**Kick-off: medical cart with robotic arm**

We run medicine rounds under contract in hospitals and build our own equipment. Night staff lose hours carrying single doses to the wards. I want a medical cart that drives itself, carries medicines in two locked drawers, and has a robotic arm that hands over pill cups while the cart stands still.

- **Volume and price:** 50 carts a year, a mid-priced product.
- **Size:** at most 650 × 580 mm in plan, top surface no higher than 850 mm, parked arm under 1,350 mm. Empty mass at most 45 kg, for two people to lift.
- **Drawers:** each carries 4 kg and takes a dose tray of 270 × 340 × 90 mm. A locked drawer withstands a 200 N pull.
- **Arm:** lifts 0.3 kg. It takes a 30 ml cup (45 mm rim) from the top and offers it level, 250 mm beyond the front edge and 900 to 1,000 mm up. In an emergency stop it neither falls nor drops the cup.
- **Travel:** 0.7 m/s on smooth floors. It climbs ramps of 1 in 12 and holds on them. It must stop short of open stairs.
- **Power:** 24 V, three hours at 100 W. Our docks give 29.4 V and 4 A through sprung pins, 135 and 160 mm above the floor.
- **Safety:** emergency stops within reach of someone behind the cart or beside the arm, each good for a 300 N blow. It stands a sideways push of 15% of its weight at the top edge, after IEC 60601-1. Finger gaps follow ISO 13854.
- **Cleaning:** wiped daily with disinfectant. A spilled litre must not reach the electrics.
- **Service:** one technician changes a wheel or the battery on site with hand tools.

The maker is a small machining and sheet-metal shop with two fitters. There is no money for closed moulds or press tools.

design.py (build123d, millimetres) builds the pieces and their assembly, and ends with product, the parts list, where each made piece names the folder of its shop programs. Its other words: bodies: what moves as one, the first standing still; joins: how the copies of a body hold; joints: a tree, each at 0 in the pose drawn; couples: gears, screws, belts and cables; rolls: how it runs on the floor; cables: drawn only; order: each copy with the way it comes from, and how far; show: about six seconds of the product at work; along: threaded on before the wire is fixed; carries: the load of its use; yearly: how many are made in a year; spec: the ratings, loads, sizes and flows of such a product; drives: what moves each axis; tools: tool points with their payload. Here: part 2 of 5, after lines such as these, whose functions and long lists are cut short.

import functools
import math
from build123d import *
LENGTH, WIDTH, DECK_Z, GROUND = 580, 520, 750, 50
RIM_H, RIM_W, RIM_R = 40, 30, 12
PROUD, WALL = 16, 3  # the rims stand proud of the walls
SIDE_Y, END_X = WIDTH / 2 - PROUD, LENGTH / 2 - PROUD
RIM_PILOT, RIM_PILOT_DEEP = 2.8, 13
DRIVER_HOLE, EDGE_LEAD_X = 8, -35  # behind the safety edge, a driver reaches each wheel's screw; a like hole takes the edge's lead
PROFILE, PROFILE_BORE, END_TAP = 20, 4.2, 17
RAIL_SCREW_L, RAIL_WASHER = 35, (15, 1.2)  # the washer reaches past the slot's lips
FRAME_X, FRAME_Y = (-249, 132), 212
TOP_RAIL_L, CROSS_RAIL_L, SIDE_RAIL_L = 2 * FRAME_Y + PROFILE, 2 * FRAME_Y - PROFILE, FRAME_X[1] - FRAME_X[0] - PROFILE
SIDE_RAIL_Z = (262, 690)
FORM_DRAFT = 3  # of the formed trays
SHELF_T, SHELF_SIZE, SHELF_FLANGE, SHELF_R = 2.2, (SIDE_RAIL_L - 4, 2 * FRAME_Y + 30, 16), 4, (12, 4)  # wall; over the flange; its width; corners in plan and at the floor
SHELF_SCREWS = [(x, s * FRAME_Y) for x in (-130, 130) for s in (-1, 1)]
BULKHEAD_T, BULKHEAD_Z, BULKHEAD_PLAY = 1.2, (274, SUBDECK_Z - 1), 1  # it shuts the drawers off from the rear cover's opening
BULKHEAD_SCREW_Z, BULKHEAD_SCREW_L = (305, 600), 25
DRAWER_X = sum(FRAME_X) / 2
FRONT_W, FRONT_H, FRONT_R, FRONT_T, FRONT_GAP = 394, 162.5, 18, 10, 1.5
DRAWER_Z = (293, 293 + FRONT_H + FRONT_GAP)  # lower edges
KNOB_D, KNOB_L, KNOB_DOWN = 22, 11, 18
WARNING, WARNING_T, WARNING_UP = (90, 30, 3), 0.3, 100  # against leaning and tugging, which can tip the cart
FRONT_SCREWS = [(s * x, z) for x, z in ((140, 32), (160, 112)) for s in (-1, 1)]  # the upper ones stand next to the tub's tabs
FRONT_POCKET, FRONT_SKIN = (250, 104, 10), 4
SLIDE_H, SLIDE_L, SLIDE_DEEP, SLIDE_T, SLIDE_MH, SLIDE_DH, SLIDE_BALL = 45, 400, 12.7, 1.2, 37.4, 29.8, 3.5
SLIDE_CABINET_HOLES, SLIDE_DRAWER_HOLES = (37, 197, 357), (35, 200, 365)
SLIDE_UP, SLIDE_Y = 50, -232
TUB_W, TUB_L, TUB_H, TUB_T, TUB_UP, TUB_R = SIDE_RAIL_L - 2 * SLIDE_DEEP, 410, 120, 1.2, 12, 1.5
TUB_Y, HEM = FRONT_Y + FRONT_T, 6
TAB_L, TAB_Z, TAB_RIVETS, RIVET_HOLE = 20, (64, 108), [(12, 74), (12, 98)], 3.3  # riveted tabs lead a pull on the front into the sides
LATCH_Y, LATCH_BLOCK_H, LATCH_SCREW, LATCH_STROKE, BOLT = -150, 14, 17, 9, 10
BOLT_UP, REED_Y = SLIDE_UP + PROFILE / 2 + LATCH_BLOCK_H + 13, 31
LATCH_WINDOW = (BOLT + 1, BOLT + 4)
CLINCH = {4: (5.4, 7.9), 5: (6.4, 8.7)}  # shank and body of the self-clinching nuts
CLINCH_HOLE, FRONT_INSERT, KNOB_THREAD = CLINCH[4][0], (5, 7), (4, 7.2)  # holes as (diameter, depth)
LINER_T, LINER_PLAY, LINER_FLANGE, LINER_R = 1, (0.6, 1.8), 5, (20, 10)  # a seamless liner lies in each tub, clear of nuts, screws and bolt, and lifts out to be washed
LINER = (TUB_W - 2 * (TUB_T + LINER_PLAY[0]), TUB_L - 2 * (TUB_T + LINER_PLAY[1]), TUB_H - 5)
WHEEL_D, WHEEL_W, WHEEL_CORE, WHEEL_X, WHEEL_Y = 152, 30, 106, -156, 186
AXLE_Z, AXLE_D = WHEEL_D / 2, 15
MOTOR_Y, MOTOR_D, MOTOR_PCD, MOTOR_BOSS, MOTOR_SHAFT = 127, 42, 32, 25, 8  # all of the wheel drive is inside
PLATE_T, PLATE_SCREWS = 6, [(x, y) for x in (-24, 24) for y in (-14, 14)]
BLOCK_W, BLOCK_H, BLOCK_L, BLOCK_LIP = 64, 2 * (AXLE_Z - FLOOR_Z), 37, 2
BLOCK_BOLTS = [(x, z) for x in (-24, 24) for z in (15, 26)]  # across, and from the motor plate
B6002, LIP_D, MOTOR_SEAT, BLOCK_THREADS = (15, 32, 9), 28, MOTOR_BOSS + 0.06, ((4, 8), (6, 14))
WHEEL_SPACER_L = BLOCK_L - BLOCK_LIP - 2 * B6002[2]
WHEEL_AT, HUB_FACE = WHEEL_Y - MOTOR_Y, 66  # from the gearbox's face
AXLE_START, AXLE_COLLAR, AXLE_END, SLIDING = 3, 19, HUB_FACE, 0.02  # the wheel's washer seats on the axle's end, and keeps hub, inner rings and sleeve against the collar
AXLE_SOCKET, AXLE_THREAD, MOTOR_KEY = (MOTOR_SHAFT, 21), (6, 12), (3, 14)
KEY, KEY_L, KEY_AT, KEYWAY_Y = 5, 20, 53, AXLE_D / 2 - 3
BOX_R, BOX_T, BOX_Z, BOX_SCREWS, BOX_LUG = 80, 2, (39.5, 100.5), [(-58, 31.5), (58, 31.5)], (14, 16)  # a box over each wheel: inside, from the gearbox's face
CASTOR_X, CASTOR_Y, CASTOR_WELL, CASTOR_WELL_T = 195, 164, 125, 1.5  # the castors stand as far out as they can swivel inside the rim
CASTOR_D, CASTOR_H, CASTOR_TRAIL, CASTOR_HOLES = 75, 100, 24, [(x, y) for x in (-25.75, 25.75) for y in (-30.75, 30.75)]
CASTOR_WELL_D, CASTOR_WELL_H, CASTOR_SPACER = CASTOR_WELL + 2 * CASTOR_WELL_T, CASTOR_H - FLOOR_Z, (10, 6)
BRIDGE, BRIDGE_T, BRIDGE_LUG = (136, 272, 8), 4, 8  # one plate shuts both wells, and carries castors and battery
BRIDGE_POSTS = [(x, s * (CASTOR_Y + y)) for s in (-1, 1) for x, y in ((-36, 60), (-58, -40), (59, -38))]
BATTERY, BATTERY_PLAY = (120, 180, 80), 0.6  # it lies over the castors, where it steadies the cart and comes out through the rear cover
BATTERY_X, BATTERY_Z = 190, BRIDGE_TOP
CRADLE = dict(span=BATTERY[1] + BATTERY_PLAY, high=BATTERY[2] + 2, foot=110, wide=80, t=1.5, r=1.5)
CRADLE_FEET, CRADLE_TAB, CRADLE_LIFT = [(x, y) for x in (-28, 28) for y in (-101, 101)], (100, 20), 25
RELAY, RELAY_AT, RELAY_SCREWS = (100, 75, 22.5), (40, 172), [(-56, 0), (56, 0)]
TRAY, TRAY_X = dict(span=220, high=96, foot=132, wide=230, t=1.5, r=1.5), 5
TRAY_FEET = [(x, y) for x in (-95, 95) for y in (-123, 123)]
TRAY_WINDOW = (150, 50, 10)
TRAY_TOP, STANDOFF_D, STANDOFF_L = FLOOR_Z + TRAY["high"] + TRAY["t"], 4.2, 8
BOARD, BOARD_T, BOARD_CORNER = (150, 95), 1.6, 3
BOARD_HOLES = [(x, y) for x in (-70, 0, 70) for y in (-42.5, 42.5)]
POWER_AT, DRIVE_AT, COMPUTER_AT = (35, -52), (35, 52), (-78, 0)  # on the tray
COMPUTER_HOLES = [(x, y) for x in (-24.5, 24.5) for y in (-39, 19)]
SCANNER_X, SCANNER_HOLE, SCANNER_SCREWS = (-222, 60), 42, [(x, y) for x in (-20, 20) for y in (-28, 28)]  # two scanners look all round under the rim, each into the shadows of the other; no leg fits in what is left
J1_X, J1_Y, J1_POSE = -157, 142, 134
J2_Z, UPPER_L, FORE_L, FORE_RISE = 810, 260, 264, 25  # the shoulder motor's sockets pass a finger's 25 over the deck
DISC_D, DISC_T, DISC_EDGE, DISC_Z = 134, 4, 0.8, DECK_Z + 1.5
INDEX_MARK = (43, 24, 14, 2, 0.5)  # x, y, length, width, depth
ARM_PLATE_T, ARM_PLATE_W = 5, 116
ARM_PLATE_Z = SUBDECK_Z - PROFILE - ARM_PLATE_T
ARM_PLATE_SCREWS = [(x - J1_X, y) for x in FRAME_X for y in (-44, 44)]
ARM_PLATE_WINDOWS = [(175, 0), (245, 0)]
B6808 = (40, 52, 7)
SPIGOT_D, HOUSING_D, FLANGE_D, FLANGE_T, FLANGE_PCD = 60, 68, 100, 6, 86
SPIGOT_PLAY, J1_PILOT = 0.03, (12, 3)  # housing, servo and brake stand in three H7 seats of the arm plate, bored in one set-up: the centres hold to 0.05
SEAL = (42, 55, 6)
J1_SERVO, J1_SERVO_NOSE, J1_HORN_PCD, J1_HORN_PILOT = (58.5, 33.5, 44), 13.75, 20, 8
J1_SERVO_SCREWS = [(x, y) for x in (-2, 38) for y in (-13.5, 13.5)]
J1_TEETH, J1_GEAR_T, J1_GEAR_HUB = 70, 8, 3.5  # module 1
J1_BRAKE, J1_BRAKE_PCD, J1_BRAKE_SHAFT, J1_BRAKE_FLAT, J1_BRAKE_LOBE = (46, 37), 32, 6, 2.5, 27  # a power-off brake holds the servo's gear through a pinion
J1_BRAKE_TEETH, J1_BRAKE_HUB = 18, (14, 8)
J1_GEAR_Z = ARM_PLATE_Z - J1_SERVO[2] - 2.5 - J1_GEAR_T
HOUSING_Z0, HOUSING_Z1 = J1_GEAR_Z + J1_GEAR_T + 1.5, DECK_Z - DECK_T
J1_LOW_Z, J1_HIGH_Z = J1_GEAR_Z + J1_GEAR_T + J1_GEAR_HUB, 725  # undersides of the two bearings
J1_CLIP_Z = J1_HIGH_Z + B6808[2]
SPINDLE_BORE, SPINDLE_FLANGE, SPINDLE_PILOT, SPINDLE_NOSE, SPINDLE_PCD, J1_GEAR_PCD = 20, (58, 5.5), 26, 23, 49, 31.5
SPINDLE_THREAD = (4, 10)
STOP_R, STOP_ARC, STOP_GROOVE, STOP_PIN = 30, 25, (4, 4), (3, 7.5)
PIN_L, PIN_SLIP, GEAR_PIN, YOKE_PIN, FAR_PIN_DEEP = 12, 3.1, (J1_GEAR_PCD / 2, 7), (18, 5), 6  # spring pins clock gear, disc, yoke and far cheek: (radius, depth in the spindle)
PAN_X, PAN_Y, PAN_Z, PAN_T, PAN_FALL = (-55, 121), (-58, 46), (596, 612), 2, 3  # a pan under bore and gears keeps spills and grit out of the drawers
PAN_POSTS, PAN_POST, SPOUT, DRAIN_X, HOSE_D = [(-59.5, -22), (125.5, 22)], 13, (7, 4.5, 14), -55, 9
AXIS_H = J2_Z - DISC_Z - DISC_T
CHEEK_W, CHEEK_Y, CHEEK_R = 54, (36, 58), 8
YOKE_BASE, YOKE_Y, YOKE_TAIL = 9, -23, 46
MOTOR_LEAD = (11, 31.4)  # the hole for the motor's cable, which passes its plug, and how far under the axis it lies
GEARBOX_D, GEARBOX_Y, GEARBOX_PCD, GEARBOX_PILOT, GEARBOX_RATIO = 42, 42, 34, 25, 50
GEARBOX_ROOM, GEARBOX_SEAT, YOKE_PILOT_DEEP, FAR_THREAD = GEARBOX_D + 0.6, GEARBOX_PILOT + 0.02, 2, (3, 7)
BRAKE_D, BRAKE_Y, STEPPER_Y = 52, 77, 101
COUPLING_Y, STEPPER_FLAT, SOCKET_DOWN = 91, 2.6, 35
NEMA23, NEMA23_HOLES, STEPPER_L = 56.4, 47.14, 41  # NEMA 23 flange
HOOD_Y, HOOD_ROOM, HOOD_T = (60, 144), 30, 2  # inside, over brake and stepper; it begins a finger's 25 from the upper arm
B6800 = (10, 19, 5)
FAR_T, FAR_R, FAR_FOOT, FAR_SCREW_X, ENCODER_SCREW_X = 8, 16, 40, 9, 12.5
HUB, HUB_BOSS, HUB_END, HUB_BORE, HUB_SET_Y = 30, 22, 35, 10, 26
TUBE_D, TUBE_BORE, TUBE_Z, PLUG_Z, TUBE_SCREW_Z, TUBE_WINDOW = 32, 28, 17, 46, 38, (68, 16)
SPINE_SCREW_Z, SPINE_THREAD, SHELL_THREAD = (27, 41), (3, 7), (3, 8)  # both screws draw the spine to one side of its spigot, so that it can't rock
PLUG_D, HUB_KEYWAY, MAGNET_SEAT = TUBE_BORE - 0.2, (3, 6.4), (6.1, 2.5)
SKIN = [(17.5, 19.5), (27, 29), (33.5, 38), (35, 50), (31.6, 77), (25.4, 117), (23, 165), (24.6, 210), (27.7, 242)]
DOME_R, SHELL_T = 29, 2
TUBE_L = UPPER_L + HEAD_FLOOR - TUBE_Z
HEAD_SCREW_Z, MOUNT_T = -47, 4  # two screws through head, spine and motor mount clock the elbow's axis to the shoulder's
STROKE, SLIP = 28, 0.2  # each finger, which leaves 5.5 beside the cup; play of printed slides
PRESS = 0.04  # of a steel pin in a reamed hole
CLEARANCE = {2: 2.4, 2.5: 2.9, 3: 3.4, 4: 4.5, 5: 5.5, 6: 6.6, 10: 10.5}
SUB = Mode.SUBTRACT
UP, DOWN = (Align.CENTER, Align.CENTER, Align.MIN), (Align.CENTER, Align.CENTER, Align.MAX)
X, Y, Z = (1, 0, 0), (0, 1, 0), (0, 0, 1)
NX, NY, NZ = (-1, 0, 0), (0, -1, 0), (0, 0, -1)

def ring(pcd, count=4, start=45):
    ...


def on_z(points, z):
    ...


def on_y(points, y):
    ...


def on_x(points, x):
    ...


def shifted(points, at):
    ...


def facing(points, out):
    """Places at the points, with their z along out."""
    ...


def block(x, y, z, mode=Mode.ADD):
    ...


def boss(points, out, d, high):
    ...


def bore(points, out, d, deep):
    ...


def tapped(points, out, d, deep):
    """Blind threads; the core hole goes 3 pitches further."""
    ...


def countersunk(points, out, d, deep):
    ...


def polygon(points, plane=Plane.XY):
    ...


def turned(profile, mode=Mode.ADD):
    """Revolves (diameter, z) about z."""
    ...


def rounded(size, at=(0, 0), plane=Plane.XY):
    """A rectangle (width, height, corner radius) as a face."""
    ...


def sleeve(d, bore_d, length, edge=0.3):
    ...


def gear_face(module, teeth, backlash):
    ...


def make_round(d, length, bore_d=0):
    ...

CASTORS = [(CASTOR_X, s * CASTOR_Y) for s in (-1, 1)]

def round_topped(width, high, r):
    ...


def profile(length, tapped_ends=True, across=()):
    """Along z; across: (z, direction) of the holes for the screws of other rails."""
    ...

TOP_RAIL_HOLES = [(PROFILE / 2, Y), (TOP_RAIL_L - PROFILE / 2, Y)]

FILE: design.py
def make_top_rail():
    return profile(TOP_RAIL_L, False, TOP_RAIL_HOLES)


def make_cross_rail():
    return profile(CROSS_RAIL_L)


def make_side_rail():
    return profile(SIDE_RAIL_L)


def folded(path, t, r, plane):
    """The section of a strip of thickness t along the middle line path, with bends of inside radius r."""
    with BuildLine(mode=Mode.PRIVATE) as middle:
        FilletPolyline(*path, radius=r + t / 2)
    line = middle.wire()
    left, right = (line.offset_2d(t / 2, side=side, closed=False) for side in (Side.LEFT, Side.RIGHT))
    ends = [Edge.make_line(a, min((right @ 0, right @ 1), key=lambda b: (a - b).length)) for a in (left @ 0, left @ 1)]
    return plane * Face(Wire([*left.edges(), *right.edges(), *ends]))


def hat(span, high, foot, wide, t, r):
    """A hat section along x that stands on its feet; span and high are inside."""
    half = [(foot, t / 2), ((span + t) / 2, t / 2), ((span + t) / 2, high + t / 2)]
    return extrude(folded(half + [(-a, b) for a, b in half[::-1]], t, r, Plane.YZ), amount=wide / 2, both=True, mode=Mode.PRIVATE)


def trough(width, high, t, r, plane):
    """A U section; width and high are outside."""
    a = (width - t) / 2
    return folded([(-a, high), (-a, t / 2), (a, t / 2), (a, high)], t, r, plane)


def tray_body(size, flange, radii, inset):
    """The drafted body of a formed tray that stands on z = 0, drawn in by inset; size is over its flange."""
    (corner, foot), high = radii, size[2]
    lean = lambda z: flange + inset + (high - z) * math.tan(math.radians(FORM_DRAFT))
    with BuildPart(mode=Mode.PRIVATE) as p:
        loft([rounded((size[0] - 2 * lean(z), size[1] - 2 * lean(z), corner + flange - lean(z)), plane=Plane.XY.offset(z)) for z in (inset, high)], ruled=True)
        fillet(p.edges().group_by(Axis.Z)[0], foot - inset)
    return p.part


def formed_tray(size, flange, radii, t):
    with BuildPart() as p:
        add(tray_body(size, flange, radii, 0))
        with Locations((0, 0, size[2])):
            Box(size[0], size[1], t, align=DOWN)
        add(tray_body(size, flange, radii, t), mode=SUB)
    return p.part


def make_shelf():
    """A seamless tray that holds 2 litres; its screws are set in sealant."""
    with BuildPart() as p:
        add(formed_tray(SHELF_SIZE, SHELF_FLANGE, SHELF_R, SHELF_T))
        bore(on_z(SHELF_SCREWS, SHELF_T), Z, CLEARANCE[4], SHELF_T)
    return p.part


BULKHEAD_SCREWS = [(s * FRAME_Y, z) for s in (-1, 1) for z in BULKHEAD_SCREW_Z]


def make_bulkhead():
    """Lies flat, its back on top; y is the height over the floor. Its screws, and those of the locks, turn only from the drawers' side."""
    (low, high), wall, rim_in, step = BULKHEAD_Z, SIDE_Y - WALL - BULKHEAD_PLAY, WIDTH / 2 - RIM_W - BULKHEAD_PLAY, DECK_Z - RIM_H - BULKHEAD_PLAY
    half = [(wall, low), (wall, step), (rim_in, step), (rim_in, high)]
    with BuildPart() as p:
        with BuildSketch() as s:
            Polygon(*half, *[(-a, b) for a, b in half[::-1]], align=None)
            fillet(s.vertices(), 2)
            for z in DRAWER_Z:  # for the lock's tail and the drawer switch's lead
                with Locations((LATCH_Y, z + BOLT_UP)):
                    RectangleRounded(26, 28, 1, mode=SUB)
                    with Locations((REED_Y, 0)):
                        Circle(4, mode=SUB)
        extrude(amount=BULKHEAD_T)
        bore([(s * FRAME_Y, SIDE_RAIL_Z[1], BULKHEAD_T) for s in (-1, 1)], Z, RAIL_WASHER[0] + 2, BULKHEAD_T)
        bore(on_z(BULKHEAD_SCREWS, BULKHEAD_T), Z, CLINCH[5][0], BULKHEAD_T)
    return p.part


BRIDGE_THREADS = shifted(CRADLE_FEET, (BATTERY_X - CASTOR_X, 0))


def make_castor_bridge():
    wells = [(0, y) for _, y in CASTORS]
    with BuildPart() as p:
        with BuildSketch() as s:
            RectangleRounded(*BRIDGE)
            with Locations(*wells):
                Circle(CASTOR_WELL_D / 2)
            with Locations(*(post for post in BRIDGE_POSTS if abs(post[1]) > CASTOR_Y)):
                Circle(BRIDGE_LUG)
        extrude(amount=BRIDGE_T)
        bore(on_z(BRIDGE_POSTS, BRIDGE_T), Z, CLEARANCE[5], BRIDGE_T)
        bore(on_z([point for at in wells for point in shifted(CASTOR_HOLES, at)], BRIDGE_T), Z, CLEARANCE[6], BRIDGE_T)
        bore(on_z(BRIDGE_THREADS, BRIDGE_T), Z, 4, BRIDGE_T)
    return p.part


def make_castor_well():
    """Bedded in sealant between base plate and bridge, it keeps the castor's dirt outside."""
    return make_round(CASTOR_WELL_D, CASTOR_WELL_H, CASTOR_WELL)


def make_castor_spacer():
    return make_round(CASTOR_SPACER[0], CASTOR_WELL_H, CASTOR_SPACER[1])


CRADLE_L = BATTERY[0] + BATTERY_PLAY + 2 * CRADLE["t"]


def make_battery_cradle():
    t, top = CRADLE["t"], CRADLE["high"] + CRADLE["t"]
    with BuildPart() as p:
        add(hat(**CRADLE))
        extrude(trough(CRADLE_L, CRADLE_TAB[1], t, CRADLE["r"], Plane((0, 0, top), X, Y)), amount=CRADLE_TAB[0] / 2, both=True)  # two tabs hold the pack's sides
        bore(on_z(CRADLE_FEET, t), Z, CLEARANCE[4], t)
    return p.part


BOARD_POSTS = shifted(BOARD_HOLES, POWER_AT) + shifted(BOARD_HOLES, DRIVE_AT)
COMPUTER_POSTS = shifted(COMPUTER_HOLES, COMPUTER_AT)


def make_board_tray():
    with BuildPart() as p:
        add(hat(**TRAY))
        bore(on_z(TRAY_FEET, TRAY["t"]), Z, CLEARANCE[4], TRAY["t"])
        bore(on_z(BOARD_POSTS + COMPUTER_POSTS, TRAY["high"]), NZ, STANDOFF_D, TRAY["t"])
        extrude(rounded(TRAY_WINDOW, (0, TRAY["high"] / 2), Plane.XZ), amount=TRAY["foot"], both=True, mode=SUB)
    return p.part


def make_board():
    with BuildPart() as p:
        extrude(rounded((*BOARD, BOARD_CORNER)), amount=BOARD_T)
        bore(on_z(BOARD_HOLES, BOARD_T), Z, 3.2, BOARD_T)
    return p.part


def make_power_board():
    return make_board()


def make_drive_board():
    return make_board()


def make_computer():
    with BuildPart() as p:
        extrude(rounded((56, 85, 3)), amount=BOARD_T)
        for x, wide, high in ((-19, 14.5, 16), (-1, 14.5, 16), (17.8, 16, 13.5)):  # USB and network sockets
            block((x - wide / 2, x + wide / 2), (25, 44.5), (BOARD_T, BOARD_T + high))
        block((-27, -22), (-35, 15), (BOARD_T, BOARD_T + 8.5))  # pin header
        block((-12, 12), (-24, 0), (BOARD_T, BOARD_T + 10))  # heat sink
        bore(on_z(COMPUTER_HOLES, BOARD_T), Z, 2.7, BOARD_T)
    return p.part


def make_battery():
    with BuildPart() as p:
        Box(*BATTERY, align=UP)
        fillet(p.edges(), 3)
    return p.part


def make_safety_relay():
    with BuildPart() as p:
        Box(*RELAY, align=UP)
        extrude(rounded((RELAY[0] + 24, 16, 3)), amount=2)
        bore(on_z(RELAY_SCREWS, 2), Z, CLEARANCE[4], 2)
    return p.part


def make_scanner():
    with BuildPart() as p:
        extrude(rounded((50, 66, 5)), amount=3)
        turned([(0, -26), (34, -26), (38, -24), (38, 0), (48, 0), (48, 20), (0, 20)])
        bore(on_z(SCANNER_SCREWS, 3), Z, CLEARANCE[3], 3)
    return p.part


# ---- Drawers. Their origin is the middle of the front's lower edge, on its back.

def make_drawer_front():
    with BuildPart() as p:
        extrude(round_topped(FRONT_W, FRONT_H, FRONT_R), amount=FRONT_T, dir=Z)
        extrude(rounded(FRONT_POCKET, (0, TUB_UP + TUB_H / 2)), amount=FRONT_T - FRONT_SKIN, mode=SUB)
        bore(on_z(FRONT_SCREWS, 0), NZ, *FRONT_INSERT)
        bore([(0, FRONT_H - KNOB_DOWN, 0)], NZ, CLEARANCE[4], FRONT_T)
    return p.part


KNOB = [(15, 0), (15, 3), (KNOB_D, 6.5), (KNOB_D, KNOB_L - 1), (KNOB_D - 2, KNOB_L)]


def make_knob():
    with BuildPart() as p:
        turned([(0, 0), *KNOB, (0, KNOB_L)])
        tapped([(0, 0, 0)], NZ, *KNOB_THREAD)
    return p.part


def make_warning_label():
    with BuildPart() as p:
        extrude(rounded(WARNING), amount=WARNING_T)
    return p.part


TUB_NUTS = [SLIDE_Y - TUB_Y + n for n in SLIDE_DRAWER_HOLES]


def hemmed_trough(width, sides, plane):
    """A section of the tub, its top edges on those sides folded outward."""
    bend = TUB_T + TUB_R
    with BuildSketch(mode=Mode.PRIVATE) as s:
        for side in sides:
            with Locations((side * (width / 2 + TUB_R), TUB_H - bend)):
                Circle(bend)
                Circle(TUB_R, mode=SUB)
                Rectangle(2 * bend, bend, align=(Align.CENTER, Align.MAX), mode=SUB)
            with Locations((side * (width / 2 + 2 * TUB_R + TUB_T / 2), TUB_H - bend)):
                Rectangle(TUB_T, HEM, align=(Align.CENTER, Align.MAX))
        add(trough(width, TUB_H - bend, TUB_T, TUB_R, Plane.XY))
    return plane * s.sketch


def make_drawer_tub():
    """Floor at z = 0; four flanges, hemmed where a hand reaches over them. The front one has two tabs that lie on the sides."""
    bend = TUB_T + TUB_R
    with BuildPart() as p:
        extrude(hemmed_trough(TUB_W, (-1, 1), Plane.XZ.offset(-TUB_L / 2)), amount=TUB_L / 2 - bend - TUB_T, both=True)
        extrude(hemmed_trough(TUB_L, (1,), Plane((0, TUB_L / 2, 0), Y, X)), amount=TUB_W / 2 - bend - TUB_T, both=True)
        extrude(trough(TUB_W + 2 * TUB_T, TAB_L, TUB_T, TUB_R, Plane.XY.offset(TAB_Z[0])), amount=TAB_Z[1] - TAB_Z[0], dir=Z)
        bore(on_x(TAB_RIVETS, TUB_W / 2 + TUB_T), X, RIVET_HOLE, TUB_W + 2 * TUB_T)
        bore([(x, 0, z - TUB_UP) for x, z in FRONT_SCREWS], NY, CLEARANCE[4], TUB_T)
        bore([(TUB_W / 2, y, SLIDE_UP - TUB_UP) for y in TUB_NUTS], X, CLINCH_HOLE, TUB_W)
        extrude(rounded((*LATCH_WINDOW, 0.5), (LATCH_Y - TUB_Y, BOLT_UP - TUB_UP), Plane.YZ.offset(TUB_W / 2)), amount=-TUB_T, mode=SUB)
    return p.part


def make_drawer_liner():
    return formed_tray(LINER, LINER_FLANGE, LINER_R, LINER_T)


def slide_rail(high, web, lip, turned_in, back, front):
    low = min(web, lip)
    with BuildPart() as p:
        with BuildSketch(Plane.YZ.offset(back)):
            with Locations((0, low)):
                Rectangle(high, abs(lip - web), align=(Align.CENTER, Align.MIN))
            with Locations((0, low + (SLIDE_T if web < lip else -SLIDE_T))):
                Rectangle(high - 2 * SLIDE_T - 2 * turned_in, abs(lip - web), align=(Align.CENTER, Align.MIN), mode=SUB)
            with Locations((0, (web + lip) / 2)):
                Rectangle(high - 2 * SLIDE_T, abs(lip - web) - 2 * SLIDE_T, mode=SUB)
        extrude(amount=front - back)
    return p.part


def ball_rows(x, outer, inner):
    return [(x, s * (outer + inner - 2 * SLIDE_T) / 4, 7.6) for s in (-1, 1)]


def make_cabinet_rail():
    with BuildPart() as p:
        add(slide_rail(SLIDE_H, 0, SLIDE_DEEP - 1.8, 1.5, -SLIDE_L, 0))
        bore(ball_rows(0, SLIDE_H, SLIDE_MH), X, SLIDE_BALL + 0.1, SLIDE_L)
        block((-SLIDE_L, SLIDE_T - SLIDE_L), (-7.5, 7.5), (0, SLIDE_DEEP - 3))  # the stop at the back
        bore([(-x, 0, SLIDE_T) for x in SLIDE_CABINET_HOLES], Z, CLEARANCE[4], SLIDE_T)
    return p.part


def make_middle_rail():
    with BuildPart() as p:
        add(slide_rail(SLIDE_MH, 3.5, SLIDE_DEEP - 1.4, 1.5, 3 - SLIDE_L, -1))
        bore([(-x, 0, 5) for x in SLIDE_CABINET_HOLES], Z, 10, 2)
        boss(ball_rows(-0.96 * SLIDE_L, SLIDE_H, SLIDE_MH) + ball_rows(-0.48 * SLIDE_L, SLIDE_MH, SLIDE_DH), X, SLIDE_BALL, 0.44 * SLIDE_L)  # rows of balls
    return p.part


def make_drawer_rail():
    with BuildPart() as p:
        add(slide_rail(SLIDE_DH, SLIDE_DEEP, 5.2, 0, 3 - SLIDE_L, 0))
        bore(ball_rows(0, SLIDE_MH, SLIDE_DH), X, SLIDE_BALL + 0.1, SLIDE_L)
        bore([(-x, 0, SLIDE_DEEP) for x in SLIDE_DRAWER_HOLES], Z, CLEARANCE[4], SLIDE_T)
    return p.part


LATCH_SCREWS, LATCH_NOSE = [(0, -LATCH_SCREW), (0, LATCH_SCREW)], -21


def make_latch_block():
    """Stands on the rear cross rail, and lifts the lock and the drawer switch over the slide."""
    with BuildPart() as p:
        extrude(rounded((19, 60, 2), (0, 8)), amount=LATCH_BLOCK_H)
        extrude(rounded((19, 14, 2), (0, REED_Y)), amount=LATCH_BLOCK_H + 20)
        bore(on_z(LATCH_SCREWS, LATCH_BLOCK_H), Z, CLEARANCE[4], LATCH_BLOCK_H)
        bore([(10, REED_Y, LATCH_BLOCK_H + 13)], X, 6.2, 20)
    return p.part


def make_latch():
    with BuildPart() as p:
        block((LATCH_NOSE, LATCH_NOSE + 50), (-12, 12), (0, 26))
        block((-10, 10), (-22, 22), (0, 1.5))
        block((LATCH_NOSE, LATCH_NOSE + 12 + LATCH_STROKE), (-BOLT / 2 - 0.1, BOLT / 2 + 0.1), (12.9 - BOLT / 2, 13.1 + BOLT / 2), SUB)
        bore(on_z(LATCH_SCREWS, 1.5), Z, CLEARANCE[4], 1.5)
    return p.part


def make_latch_bolt():
    tip = LATCH_NOSE - LATCH_STROKE
    with BuildPart() as p:
        extrude(polygon([(tip, BOLT / 2), (tip, BOLT / 2 - 1), (LATCH_NOSE - 1, -BOLT / 2), (LATCH_NOSE + 12, -BOLT / 2), (LATCH_NOSE + 12, BOLT / 2)], Plane.XY.offset(13)), amount=BOLT / 2, both=True)
    return p.part


# ---- Wheel drive. Its z runs outward along the axle from the gearbox's face; y is up.

def make_wheel_gearbox():
    with BuildPart() as p:
        turned([(8.1, -8.8), (12.2, -8.8), (12.2, -12), (0, -12), (0, -38), (MOTOR_D, -38), (MOTOR_D, 0), (MOTOR_BOSS, 0), (MOTOR_BOSS, 2.5), (8.1, 2.5)])
        bore(on_z(ring(MOTOR_PCD), 0), Z, 4, 8)
    return p.part


def make_wheel_brake():
    with BuildPart() as p:
        Cylinder(20, 20, align=UP)
        block((18, 28), (-6, 6), (5, 15))  # takes the release cable
    return p.part


def make_keyed_shaft(d, start, end, key):
    """A gear motor's output, from its planet carrier on, with its DIN 6885 key."""
    (wide, long), top = key, d / 2 + 0.4 * key[0]
    with BuildPart() as p:
        turned([(0, start), (d + 4, start), (d + 4, start + 3), (d - SLIDING, start + 3), (d - SLIDING, end - 0.4), (d - 0.8, end), (0, end)])
        block(((SLIDING - wide) / 2, (wide - SLIDING) / 2), (0, top), (end - 2 - long, end - 2))
    return p.part


def make_motor_plate():
    with BuildPart() as p:
        extrude(rounded((BLOCK_W, BLOCK_H - 2, 4)), amount=PLATE_T)
        Hole(MOTOR_SEAT / 2)
        countersunk(on_z(ring(MOTOR_PCD), PLATE_T), Z, 4, PLATE_T)
        bore(on_z(PLATE_SCREWS, PLATE_T), Z, CLEARANCE[4], PLATE_T)
    return p.part


def make_bearing_block():
    with BuildPart() as p:
        Box(BLOCK_W, BLOCK_H, BLOCK_L, align=UP)
        turned([(0, 0), (B6002[1] + 1, 0), (B6002[1], 0.5), (B6002[1], BLOCK_L - BLOCK_LIP), (LIP_D, BLOCK_L - BLOCK_LIP), (LIP_D, BLOCK_L), (0, BLOCK_L)], SUB)
        tapped(on_z(PLATE_SCREWS, 0), NZ, *BLOCK_THREADS[0])
        tapped(on_y(BLOCK_BOLTS, -BLOCK_H / 2), NY, *BLOCK_THREADS[1])
    return p.part


def make_wheel_spacer():
    return sleeve(B6002[1] - 0.1, LIP_D, WHEEL_SPACER_L)


def make_wheel_sleeve():
    return sleeve(AXLE_COLLAR, AXLE_D + 0.2, WHEEL_SPACER_L)


AXLE_SEATS = PLATE_T + BLOCK_L - BLOCK_LIP  # the wheel's hub begins here
AXLE = [(AXLE_COLLAR - 0.6, AXLE_START), (AXLE_COLLAR, AXLE_START + 0.3), (AXLE_COLLAR, PLATE_T), (AXLE_D, PLATE_T), (AXLE_D, AXLE_SEATS - 1), (AXLE_D - SLIDING, AXLE_SEATS - 0.5),
        (AXLE_D - SLIDING, AXLE_END - 0.8), (AXLE_D - 1.6, AXLE_END)]
MOTOR_KEYWAY_END, MOTOR_KEYWAY_Y = 21, 3


def key_outline(y):
    with BuildSketch(Plane((0, y, KEY_AT), Z, Y), mode=Mode.PRIVATE) as s:
        SlotOverall(KEY_L, KEY)
    return s.sketch


def make_axle():
    """The bearings are pressed on against the collar; the gear motor slides in afterwards, its key in an open slot."""
    with BuildPart() as p:
        turned([(0, AXLE_START), *AXLE, (0, AXLE_END)])
        bore([(0, 0, AXLE_START)], NZ, *AXLE_SOCKET)
        tapped([(0, 0, AXLE_END)], Z, *AXLE_THREAD)
        with BuildSketch(Plane((0, MOTOR_KEYWAY_Y, 0), Z, Y)):
            SlotCenterToCenter(2 * MOTOR_KEYWAY_END, MOTOR_KEY[0])
        extrude(amount=AXLE_COLLAR, mode=SUB)
        extrude(key_outline(KEYWAY_Y), amount=KEY, mode=SUB)  # DIN 6885 keyway
    return p.part


def make_key():
    with BuildPart() as p:
        extrude(key_outline(KEYWAY_Y), amount=KEY)
    return p.part


def make_wheel_hub():
    a, b = WHEEL_AT - WHEEL_W / 2, WHEEL_AT + WHEEL_W / 2
    with BuildPart() as p:
        turned([(AXLE_D, AXLE_SEATS), (20, AXLE_SEATS), (20, AXLE_SEATS + 0.7), (26, AXLE_SEATS + 0.7), (26, a), (34, a), (36, a + 11), (92, a + 11), (94, a), (WHEEL_CORE, a),
                (WHEEL_CORE, b), (94, b), (88, b - 2), (40, b - 2), (34, b), (24, b), (24, HUB_FACE), (AXLE_D, HUB_FACE)])
        block((-KEY / 2 - 0.01, KEY / 2 + 0.01), (0, AXLE_D / 2 + 2.3), (AXLE_SEATS, b), SUB)
    return p.part


def make_tyre():
    with BuildPart() as p:
        with Locations((0, 0, WHEEL_AT)):
            Cylinder(WHEEL_D / 2, WHEEL_W)
        fillet(p.edges().filter_by(GeomType.CIRCLE), 8)
        bore([(0, 0, WHEEL_AT + WHEEL_W / 2)], Z, WHEEL_CORE, WHEEL_W)
    return p.part


def make_wheel_box():
    """Shuts the wheel's slot off from the inside of the cart; it rides over the bearing block, bedded in sealant."""
    (near, far), floor, (lug, high) = BOX_Z, -BLOCK_H / 2, BOX_LUG
    with BuildPart() as p:
        for grow, mode in ((BOX_T, Mode.ADD), (0, SUB)):
            with BuildSketch(Plane.XY.offset(near - grow)):
                Circle(BOX_R + grow)
                Rectangle(2 * (BOX_R + grow), 2 * BOX_R, align=(Align.CENTER, Align.MAX))
            extrude(amount=far - near + 2 * grow, mode=mode)
        block((-2 * BOX_R, 2 * BOX_R), (floor, -2 * BOX_R), (0, 2 * far), SUB)
        block((-BLOCK_W / 2 - SLIP, BLOCK_W / 2 + SLIP), (floor, SLIP - floor), (0, near), SUB)
        for x, z in BOX_SCREWS:
            block((x - lug / 2, x + lug / 2), (floor, floor + high), (z - lug / 2, near - BOX_T))
        bore(on_y(BOX_SCREWS, floor), NY, RIM_PILOT, RIM_PILOT_DEEP)
        bore([(0, 0, far + BOX_T)], Z, DRIVER_HOLE, BOX_T)
    return p.part


def make_castor_plate():
    with BuildPart() as p:
        extrude(rounded((67, 77, 6)), amount=-2.5)
        turned([(0, -2.5), (36, -2.5), (46, -6.5), (10, -6.5), (10, -14.2), (14.8, -14.2), (9.6, -16.6), (0, -16.6)])  # upper race and king pin
        bore(on_z(CASTOR_HOLES, 0), Z, CLEARANCE[6], 2.5)
    return p.part


CASTOR_AXLE = (CASTOR_TRAIL, 0, CASTOR_D / 2 - CASTOR_H)


def make_castor_fork():
    with BuildPart() as p:
        extrude(trough(37, 70, 2.5, 3.5, Plane((0, 0, -11.5), Y, NX)), amount=CASTOR_D, both=True)
        extrude(polygon([(-25, -11.5), (25, -11.5), (CASTOR_TRAIL + 10, -58), (CASTOR_TRAIL + 8, -70), (CASTOR_TRAIL - 5, -72), (-25, -21)], Plane.XZ), amount=CASTOR_D, both=True, mode=Mode.INTERSECT)
        turned([(0, -11.5), (50, -11.5), (46, -6.6), (0, -6.6)])  # lower race
        bore([(0, 0, 0)], Z, 10.2, 20)
        boss([Vector(CASTOR_AXLE) - Vector(0, 21, 0)], Y, 8, 42)
    return p.part


def make_castor_wheel():
    with BuildPart() as p:
        with Locations(*facing([CASTOR_AXLE], Y)):
            Cylinder(CASTOR_D / 2, 25)
            fillet(p.edges().filter_by(GeomType.CIRCLE), 4)
            Cylinder(9, 31.6)
            Cylinder(4.1, 32, mode=SUB)
    return p.part


# ---- Turntable. Heights are over the floor, about the J1 axis.

J1_SERVO_X = J1_TEETH  # two like gears of module 1
J1_BRAKE_AT = (J1_SERVO_X, -(J1_TEETH + J1_BRAKE_TEETH) / 2)
ARM_PLATE_THREADS, J1_BRAKE_SCREWS = ring(FLANGE_PCD), ring(J1_BRAKE_PCD, 3, 90)
ARM_PLATE_SEATS = [((0, 0), SPIGOT_D), ((J1_SERVO_X, 0), J1_PILOT[0]), (J1_BRAKE_AT, J1_PILOT[0])]
ARM_PLATE_DRILLED = [(shifted(J1_SERVO_SCREWS, (J1_SERVO_X, 0)), CLEARANCE[2.5]), (shifted(J1_BRAKE_SCREWS, J1_BRAKE_AT), CLEARANCE[3])]


def make_arm_plate():
    with BuildPart() as p:
        extrude(rounded((SIDE_RAIL_L + 2 * PROFILE, ARM_PLATE_W, 5), (DRAWER_X - J1_X, 0)), amount=ARM_PLATE_T)
        boss([(*J1_BRAKE_AT, 0)], Z, 2 * J1_BRAKE_LOBE, ARM_PLATE_T)
        for at in ARM_PLATE_WINDOWS:
            extrude(rounded((54, 70, 10), at), amount=ARM_PLATE_T, mode=SUB)
        for points, d in (*(([at], d) for at, d in ARM_PLATE_SEATS), *ARM_PLATE_DRILLED, (ARM_PLATE_SCREWS, CLEARANCE[5]), (ARM_PLATE_THREADS, 5), (PAN_POSTS, 4)):
            bore(on_z(points, ARM_PLATE_T), Z, d, ARM_PLATE_T)
    return p.part


SPOUT_Z = PAN_Z[0] + PAN_T + SPOUT[1] / 2


def make_drip_pan():
    """Hangs from the arm plate by two hollow posts; its floor falls to a spout for the drain hose."""
    (low, high), near, inside, half = PAN_Z, PAN_Y[0] + PAN_T, PAN_Y[1] - PAN_T, PAN_POST / 2
    spout = (DRAIN_X - J1_X, inside, SPOUT_Z)
    with BuildPart() as p:
        block(PAN_X, PAN_Y, PAN_Z)
        for x, y in PAN_POSTS:
            block((x - half, x + half), (y - half, y + half), (low, ARM_PLATE_Z))
        boss([spout], Y, SPOUT[0], PAN_T + SPOUT[2])
        extrude(polygon([(near, low + PAN_T + PAN_FALL), (inside, low + PAN_T), (inside, high), (near, high)], Plane.YZ.offset(PAN_X[0] + PAN_T)),
                amount=PAN_X[1] - PAN_X[0] - 2 * PAN_T, dir=X, mode=SUB)
        bore([(spout[0], inside - 4, SPOUT_Z)], NY, SPOUT[1], 4 + PAN_T + SPOUT[2])
        bore(on_z(PAN_POSTS, low), NZ, PAN_POST - 2 * PAN_T, ARM_PLATE_Z - 3 - low)
        bore(on_z(PAN_POSTS, ARM_PLATE_Z), Z, CLEARANCE[4], 3)
    return p.part


HOUSING_OUTSIDE = [(HOUSING_D - 1, HOUSING_Z0), (HOUSING_D, HOUSING_Z0 + 0.5), (HOUSING_D, ARM_PLATE_Z - FLANGE_T), (FLANGE_D, ARM_PLATE_Z - FLANGE_T), (FLANGE_D, ARM_PLATE_Z),
                   (SPIGOT_D - SPIGOT_PLAY, ARM_PLATE_Z), (SPIGOT_D - SPIGOT_PLAY, HOUSING_Z1 - 0.5), (SPIGOT_D - 1, HOUSING_Z1)]
HOUSING_BORE = [(SEAL[1] + 1, HOUSING_Z1), (SEAL[1], HOUSING_Z1 - 0.8), (SEAL[1], HOUSING_Z1 - SEAL[2]), (B6808[1], HOUSING_Z1 - SEAL[2]), (B6808[1], J1_LOW_Z), (48.5, J1_LOW_Z), (48.5, HOUSING_Z0)]
J1_CLIP_GROOVE = (55, 2.15)  # DIN 472


def make_turntable_housing():
    with BuildPart() as p:
        turned(HOUSING_OUTSIDE + HOUSING_BORE)
        bore([(0, 0, J1_CLIP_Z)], NZ, *J1_CLIP_GROOVE)
        bore(on_z(ARM_PLATE_THREADS, ARM_PLATE_Z), Z, CLEARANCE[5], FLANGE_T)
        bore([(STOP_R, 0, HOUSING_Z0)], NZ, *STOP_PIN)
    return p.part

J1_SPACER_L = J1_HIGH_Z - J1_LOW_Z - B6808[2]


def make_turntable_spacer():
    return sleeve(B6808[1] - 0.1, 48, J1_SPACER_L)


def make_turntable_sleeve():
    """Between the inner rings: the spindle is pressed in against a tube under the lower one, and the balls bear none of it."""
    return sleeve(44, B6808[0] + 0.2, J1_SPACER_L)


SPINDLE_RELIEF = (B6808[0] - 0.4, (J1_LOW_Z + B6808[2] + 2, J1_HIGH_Z - 2))
SPINDLE_TOP = DISC_Z + DISC_T + 1.5
SPINDLE_LOW = [(SPINDLE_NOSE - 1, J1_LOW_Z - 4), (SPINDLE_NOSE - 0.04, J1_LOW_Z - 3.5), (SPINDLE_NOSE - 0.04, J1_LOW_Z), (B6808[0] - 1, J1_LOW_Z), (B6808[0], J1_LOW_Z + 0.8), (B6808[0], J1_CLIP_Z),
               (SEAL[0] - 0.8, J1_CLIP_Z), (SEAL[0], J1_CLIP_Z + 1), (SEAL[0], DISC_Z - SPINDLE_FLANGE[1]), (SPINDLE_FLANGE[0], DISC_Z - SPINDLE_FLANGE[1])]
SPINDLE_HIGH = [(SPINDLE_FLANGE[0], DISC_Z), (SPINDLE_PILOT - 0.04, DISC_Z), (SPINDLE_PILOT - 0.04, SPINDLE_TOP - 0.5), (SPINDLE_PILOT - 1, SPINDLE_TOP)]


def make_spindle():
    with BuildPart() as p:
        turned([(SPINDLE_BORE, J1_LOW_Z - 4), *SPINDLE_LOW, *SPINDLE_HIGH, (SPINDLE_BORE, SPINDLE_TOP)])
        relief, span = SPINDLE_RELIEF
        turned([(relief, span[0]), (SEAL[0], span[0]), (SEAL[0], span[1]), (relief, span[1])], SUB)
        bore([(GEAR_PIN[0], 0, J1_LOW_Z)], NZ, STOP_PIN[0], GEAR_PIN[1])
        bore([(YOKE_PIN[0], 0, DISC_Z)], Z, STOP_PIN[0], YOKE_PIN[1])
        bore(on_z(ring(SPINDLE_PCD), DISC_Z), Z, 4, SPINDLE_FLANGE[1])
        tapped(on_z(ring(J1_GEAR_PCD), J1_LOW_Z), NZ, *SPINDLE_THREAD)
    return p.part


def make_shaft_seal():
    with BuildPart() as p:
        turned([(SEAL[1], 0), (SEAL[1], SEAL[2]), (45, SEAL[2]), (SEAL[0], 2), (SEAL[0], 1.2), (45, 1.2), (47, 4.5), (52.5, 4.5), (52.5, 0)])
    return p.part


J1_BACKLASH, J1_GEAR_BOSS = 0.06, 43


def stop_groove():
    with BuildSketch(mode=Mode.PRIVATE) as s:
        with BuildLine():
            arc = CenterArc((0, 0), STOP_R, STOP_ARC, 360 - 2 * STOP_ARC, mode=Mode.PRIVATE)
        SlotArc(arc, STOP_GROOVE[0])
    return s.sketch.face()


def make_spindle_gear():
    with BuildPart() as p:
        extrude(gear_face(1, J1_TEETH, J1_BACKLASH), amount=J1_GEAR_T, dir=Z)
        Cylinder(J1_GEAR_BOSS / 2, J1_GEAR_T + J1_GEAR_HUB, align=UP)  # holds the lower inner ring
        Hole(SPINDLE_NOSE / 2)
        bore(on_z(ring(J1_GEAR_PCD), 0), NZ, CLEARANCE[4], J1_GEAR_T + J1_GEAR_HUB)
        bore([(GEAR_PIN[0], 0, 0)], NZ, PIN_SLIP, J1_GEAR_T + J1_GEAR_HUB)
        extrude(Pos(0, 0, J1_GEAR_T) * stop_groove(), amount=STOP_GROOVE[1], dir=NZ, mode=SUB)  # ends 5 degrees past the range
    return p.part


def make_servo_gear():
    with BuildPart() as p:
        extrude(gear_face(1, J1_TEETH, J1_BACKLASH), amount=J1_GEAR_T, dir=Z)
        Hole(J1_HORN_PILOT / 2)
        bore(on_z(ring(J1_HORN_PCD), 0), NZ, CLEARANCE[3], J1_GEAR_T)
    return p.part


def back_pilot():
    d, high = J1_PILOT[0] - SLIDING, J1_PILOT[1]
    turned([(0, 0), (d, 0), (d, high - 0.5), (d - 1, high), (0, high)])


def make_turntable_servo():
    """Hangs from z = 0 by a pilot in line with its output, which is at the bottom."""
    with BuildPart() as p:
        extrude(rounded((*J1_SERVO[:2], 4), (J1_SERVO[0] / 2 - J1_SERVO_NOSE, 0)), amount=-J1_SERVO[2])
        back_pilot()
        bore([(0, 0, -J1_SERVO[2])], NZ, 26.2, 4)
        bore(on_z(J1_SERVO_SCREWS, 0), Z, 2.5, 6)
    return p.part


def make_turntable_horn():
    face = -J1_SERVO[2] - 2.5
    with BuildPart() as p:
        turned([(0, face - 2), (J1_HORN_PILOT - 0.05, face - 2), (J1_HORN_PILOT - 0.05, face), (26, face), (26, face + 6.4), (0, face + 6.4)])
        bore(on_z(ring(J1_HORN_PCD), face), NZ, 3, 5.5)
    return p.part


def make_turntable_brake():
    """Hangs from z = 0 as the servo does."""
    d, long = J1_BRAKE
    with BuildPart() as p:
        Cylinder(d / 2, long, align=DOWN)
        back_pilot()
        bore([(0, 0, -long)], NZ, J1_BRAKE_SHAFT + 0.1, long - 6)
        bore(on_z(J1_BRAKE_SCREWS, 0), Z, 3, 7)
    return p.part


BRAKE_PINION_L, BRAKE_SET_Z = J1_GEAR_T + J1_BRAKE_HUB[1], J1_GEAR_T + J1_BRAKE_HUB[1] / 2


def make_brake_shaft():
    """From the pinion's underside up into the brake."""
    d, top = J1_BRAKE_SHAFT - SLIDING, ARM_PLATE_Z - J1_GEAR_Z - 6.1
    with BuildPart() as p:
        turned([(0, 0), (d - 0.8, 0), (d, 0.4), (d, top), (0, top)])
        block((J1_BRAKE_FLAT, d), (-d, d), (0, BRAKE_PINION_L), SUB)
    return p.part


def make_brake_pinion():
    with BuildPart() as p:
        extrude(gear_face(1, J1_BRAKE_TEETH, J1_BACKLASH), amount=J1_GEAR_T, dir=Z)
        Cylinder(J1_BRAKE_HUB[0] / 2, BRAKE_PINION_L, align=UP)
        Hole(J1_BRAKE_SHAFT / 2)
        bore([(J1_BRAKE_HUB[0] / 2, 0, BRAKE_SET_Z)], X, 4, J1_BRAKE_HUB[0] / 2)
    return p.part


def make_turntable():
    x, y, long, wide, deep = INDEX_MARK
    with BuildPart() as p:
        turned([(SPINDLE_PILOT, 0), (DISC_D, 0), (DISC_D, DISC_T - DISC_EDGE), (DISC_D - 2 * DISC_EDGE, DISC_T), (SPINDLE_PILOT, DISC_T)])
        bore(on_z(ring(SPINDLE_PCD), DISC_T), Z, CLEARANCE[4], DISC_T)
        bore([(YOKE_PIN[0], 0, DISC_T)], Z, PIN_SLIP, DISC_T)
        with BuildSketch(Plane.XY.offset(DISC_T)):
            with Locations((x, y)):
                SlotOverall(long, wide)
        extrude(amount=-deep, mode=SUB)
    return p.part


# ---- Shoulder

FAR_SCREWS = [(s * FAR_SCREW_X, YOKE_BASE / 2) for s in (-1, 1)]
GEARBOX_SCREWS = shifted(ring(GEARBOX_PCD), (0, AXIS_H))
YOKE_PLAN = [(-YOKE_TAIL / 2, YOKE_Y), (YOKE_TAIL / 2, YOKE_Y), (CHEEK_W / 2, CHEEK_Y[0]), (CHEEK_W / 2, CHEEK_Y[1]), (-CHEEK_W / 2, CHEEK_Y[1]), (-CHEEK_W / 2, CHEEK_Y[0])]
CHEEK_TOP = AXIS_H + CHEEK_W / 2


def make_yoke():
    with BuildPart() as p:
        block((-CHEEK_W / 2, CHEEK_W / 2), CHEEK_Y, (0, CHEEK_TOP))
        fillet(p.edges().filter_by(Axis.Y).group_by(Axis.Z)[-1], CHEEK_R)
        extrude(polygon(YOKE_PLAN), amount=YOKE_BASE, dir=Z)
        bore([(0, CHEEK_Y[1], AXIS_H)], Y, GEARBOX_ROOM, CHEEK_Y[1] - GEARBOX_Y)
        bore([(0, CHEEK_Y[1], AXIS_H)], Y, GEARBOX_SEAT, CHEEK_Y[1] - CHEEK_Y[0])
        bore(on_y(GEARBOX_SCREWS, GEARBOX_Y), Y, CLEARANCE[3], GEARBOX_Y - CHEEK_Y[0])
        bore([(0, 0, 0)], NZ, SPINDLE_BORE, YOKE_BASE)
        bore([(0, 0, 0)], NZ, SPINDLE_PILOT, YOKE_PILOT_DEEP)
        bore([(0, CHEEK_Y[1], AXIS_H - MOTOR_LEAD[1])], Y, MOTOR_LEAD[0], CHEEK_Y[1] - CHEEK_Y[0])  # leads the motor's cable out under the gearbox
        bore(on_z(ring(SPINDLE_PCD), 0), NZ, CLEARANCE[4], YOKE_BASE)
        tapped(on_y(FAR_SCREWS, YOKE_Y), NY, *FAR_THREAD)
        bore([(YOKE_PIN[0], 0, 0)], NZ, PIN_SLIP, YOKE_PIN[1])
        bore([(0, YOKE_Y, YOKE_BASE / 2)], NY, STOP_PIN[0], FAR_PIN_DEEP)
    return p.part


def far_outline():
    with BuildSketch(mode=Mode.PRIVATE) as s:
        Circle(FAR_R)
        Polygon((-FAR_FOOT / 2, -AXIS_H), (FAR_FOOT / 2, -AXIS_H), (FAR_R, 0), (-FAR_R, 0), align=None)
    return s.sketch.face()


ENCODER_SCREWS, ENCODER_LEAD = [(s * ENCODER_SCREW_X, 0) for s in (-1, 1)], (4.1, -21)
FAR_SEAT, FAR_LIP, CABLE_BUSH, FAR_PIN = B6800[1] - 0.02, 16, 8, (0, YOKE_BASE / 2 - AXIS_H)  # the encoder's 6 x 3 plug passes the bush


def make_far_cheek():
    """About the shoulder axis, its inner face on top."""
    with BuildPart() as p:
        extrude(far_outline(), amount=FAR_T, dir=NZ)
        turned([(0, 0), (FAR_SEAT + 0.6, 0), (FAR_SEAT, -0.3), (FAR_SEAT, -B6800[2]), (FAR_LIP, -B6800[2]), (FAR_LIP, -FAR_T), (0, -FAR_T)], SUB)
        bore(on_z(shifted(FAR_SCREWS, (0, -AXIS_H)), 0), Z, CLEARANCE[3], FAR_T)
        bore(on_z(ENCODER_SCREWS, 0), Z, 2, FAR_T)
        bore([(*ENCODER_LEAD, 0)], Z, CABLE_BUSH, FAR_T)
        bore([(*FAR_PIN, 0)], Z, PIN_SLIP, FAR_T)
    return p.part


def make_shoulder_encoder():
    with BuildPart() as p:
        turned([(0, -8), (18, -8), (19, -2), (31, -2), (31, 0), (12, 0), (12, -1), (0, -1)])
        bore(on_z(ENCODER_SCREWS, 0), Z, CLEARANCE[2], 2)
    return p.part


NEMA23_SCREWS = [(a * NEMA23_HOLES / 2, b * NEMA23_HOLES / 2) for a in (-1, 1) for b in (-1, 1)]


def make_shoulder_gearbox():
    """The shoulder drive's z is the arm's y."""
    with BuildPart() as p:
        turned([(10.1, GEARBOX_Y - 2), (GEARBOX_PILOT, GEARBOX_Y - 2), (GEARBOX_PILOT, GEARBOX_Y), (GEARBOX_D, GEARBOX_Y), (GEARBOX_D, BRAKE_Y), (10.1, BRAKE_Y)])
        bore(on_z(ring(GEARBOX_PCD), GEARBOX_Y), NZ, 3, 8)
    return p.part


def make_shoulder_shaft():
    with BuildPart() as p:
        turned([(0, 14), (9, 14), (HUB_BORE - 0.02, 14.5), (HUB_BORE - 0.02, 69), (5.1, 69), (5.1, 64), (0, 64)])
        block((-1.49, 1.49), (-6.2, 0), (16, 34))  # DIN 6885 key, 3 x 3
    return p.part


def make_shoulder_input():
    with BuildPart() as p:
        turned([(0, 64.2), (5, 64.2), (5, 69.2), (10, 69.2), (10, BRAKE_Y + 0.5), (16, BRAKE_Y + 0.5), (16, 84), (40, 84), (40, 87), (16, 87), (16, 95), (6.37, 95), (6.37, 79), (0, 79)])  # sun shaft, brake disc, hub
        bore([(0, 8, COUPLING_Y)], Y, 4, 8)
    return p.part


def make_shoulder_brake():
    with BuildPart() as p:
        turned([(17, BRAKE_Y), (BRAKE_D, BRAKE_Y), (BRAKE_D, STEPPER_Y - 5), (17, STEPPER_Y - 5), (17, 87.1), (42, 87.1), (42, 83.9), (17, 83.9)])
        bore([(0, BRAKE_D / 2, COUPLING_Y)], Y, 5, BRAKE_D / 2)  # for the key to the set screw
        block((-5, 5), (BRAKE_D / 2 - 1, SOCKET_DOWN), (BRAKE_Y + 2, BRAKE_Y + 10))  # socket
    return p.part


def make_brake_flange():
    with BuildPart() as p:
        extrude(rounded((NEMA23, NEMA23, 4), plane=Plane.XY.offset(STEPPER_Y)), amount=-5)
        bore([(0, 0, STEPPER_Y)], Z, 38.15, 2)  # NEMA 23 pilot
        bore([(0, 0, STEPPER_Y)], Z, 17, 5)
        bore(on_z(NEMA23_SCREWS, STEPPER_Y), Z, 4, 5)
    return p.part


def stepper_section(z):
    with BuildSketch(Plane.XY.offset(z), mode=Mode.PRIVATE) as s:
        Rectangle(NEMA23, NEMA23)
        with GridLocations(NEMA23 + 2, NEMA23 + 2, 2, 2):
            RectangleRounded(22, 22, 6, mode=SUB)  # room for the screws
    return s.sketch


def make_stepper_flange():
    with BuildPart() as p:
        extrude(rounded((NEMA23, NEMA23, 4), plane=Plane.XY.offset(STEPPER_Y)), amount=5)
        boss([(0, 0, STEPPER_Y)], NZ, 38.1, 1.6)
        bore([(0, 0, STEPPER_Y + 5)], Z, 6.45, 7)
        bore(on_z(NEMA23_SCREWS, STEPPER_Y), NZ, 5.1, 5)
    return p.part


def make_stepper_stator():
    with BuildPart() as p:
        extrude(stepper_section(STEPPER_Y + 5), amount=STEPPER_L - 10)
        bore([(0, 0, STEPPER_Y + 5)], NZ, 38.4, STEPPER_L - 10)
        block((-7, 7), (NEMA23 / 2, SOCKET_DOWN), (STEPPER_Y + 9, STEPPER_Y + 19))  # socket
    return p.part


def make_stepper_cap():
    with BuildPart() as p:
        extrude(stepper_section(STEPPER_Y + STEPPER_L - 5), amount=5)
        bore([(0, 0, STEPPER_Y + STEPPER_L)], Z, 6.45, 5)
    return p.part


def make_stepper_rotor():
    with BuildPart() as p:
        boss([(0, 0, STEPPER_Y - 21)], Z, 6.35, 21 + STEPPER_L - 3)
        boss([(0, 0, STEPPER_Y + 5.2)], Z, 38, STEPPER_L - 10.4)
        block((-4, 4), (STEPPER_FLAT, 4), (STEPPER_Y - 21, STEPPER_Y - 6), SUB)
    return p.part


def make_motor_hood():
    """About the shoulder axis. Glued on the stepper, it sheds a spill; it is open below, for air and cables."""
    (near, far), half = HOOD_Y, NEMA23 / 2
    with BuildPart() as p:
        block((-HOOD_ROOM - HOOD_T, HOOD_ROOM + HOOD_T), (near, far + HOOD_T), (-half, half + HOOD_T))
        fillet(p.edges().filter_by(Axis.Y).group_by(Axis.Z)[-1], HOOD_T)
        block((-HOOD_ROOM, HOOD_ROOM), (near, far), (-half, half), SUB)
    return p.part


def make_shoulder_hub():
    """About the shoulder axis; the spigot goes into the spine."""
    with BuildPart() as p:
        boss([(0, -HUB / 2, 0)], Y, HUB, HUB)
        block((-HUB / 2, HUB / 2), (-HUB / 2, HUB / 2), (0, TUBE_Z))
        boss([(0, HUB / 2, 0)], Y, HUB_BOSS, HUB_END - HUB / 2)
        turned([(0, TUBE_Z), (PLUG_D, TUBE_Z), (PLUG_D, PLUG_Z - 0.5), (PLUG_D - 1, PLUG_Z), (0, PLUG_Z)])
        bore([(0, HUB_END, 0)], Y, HUB_BORE, HUB_END + HUB / 2)
        block((-HUB_KEYWAY[0] / 2, HUB_KEYWAY[0] / 2), (-HUB / 2, HUB_END), (0, HUB_KEYWAY[1]), SUB)  # DIN 6885 keyway
        bore([(0, HUB_SET_Y, HUB_BOSS / 2)], Z, 4, HUB_BOSS / 2)
        tapped([(0, -PLUG_D / 2, TUBE_SCREW_Z)], NY, *SHELL_THREAD)
        tapped([(PLUG_D / 2, 0, z) for z in SPINE_SCREW_Z], X, *SPINE_THREAD)
    return p.part


STUB = [(9.2, -3), (HUB_BORE + PRESS, -4), (HUB_BORE + PRESS, -HUB / 2), (12.5, -HUB / 2), (12.5, YOKE_Y), (B6800[0], YOKE_Y), (B6800[0], YOKE_Y - FAR_T + 1), (9, YOKE_Y - FAR_T + 0.5)]


def make_stub_axle():
    with BuildPart() as p:
        turned([(0, STUB[0][1]), *STUB, (0, STUB[-1][1])])
        bore([(0, 0, STUB[-1][1])], NZ, *MAGNET_SEAT)  # for the encoder's magnet
    return p.part


# ---- Upper arm, about the shoulder axis

def make_spine():
    with BuildPart() as p:
        add(make_round(TUBE_D, TUBE_L, TUBE_BORE))
        bore([(0, -TUBE_D / 2, TUBE_SCREW_Z - TUBE_Z)], NY, CLEARANCE[3], TUBE_D / 2)
        bore([(TUBE_D / 2, 0, z - TUBE_Z) for z in SPINE_SCREW_Z], X, CLEARANCE[3], TUBE_D / 2)
        bore([(0, -TUBE_D / 2, TUBE_WINDOW[0] - TUBE_Z)], NY, TUBE_WINDOW[1], TUBE_D / 2)  # the elbow motor's plug passes it
        bore([(TUBE_D / 2, 0, UPPER_L + HEAD_SCREW_Z - TUBE_Z)], X, PIN_SLIP, TUBE_D)
    return p.part


@functools.cache
def upper_skin(wall=0):
    """The waisted body with its dome, less wall."""
    outside = Edge.make_spline([Vector(r, 0, z) for r, z in SKIN + [(DOME_R, UPPER_L)]], [Vector(1, 0, 0.8).normalized(), Vector(Z)], scale=False)
    points = [outside @ (k / 30) + (outside % (k / 30)).cross(Vector(Y)) * wall for k in range(31)]
    flank, r = (Edge.make_spline(points, [outside % 0, Vector(Z)], scale=False) if wall else outside), DOME_R - wall
    dome = Edge.make_three_point_arc((r, 0, UPPER_L), (r * math.sqrt(0.5), 0, UPPER_L + r * math.sqrt(0.5)), (0, 0, UPPER_L + r))
    foot = (0, 0, (flank @ 0).Z)
    return Solid.revolve(Face(Wire([flank, dome, Edge.make_line(dome @ 1, foot), Edge.make_line(foot, flank @ 0)])), 360, Axis.Z)
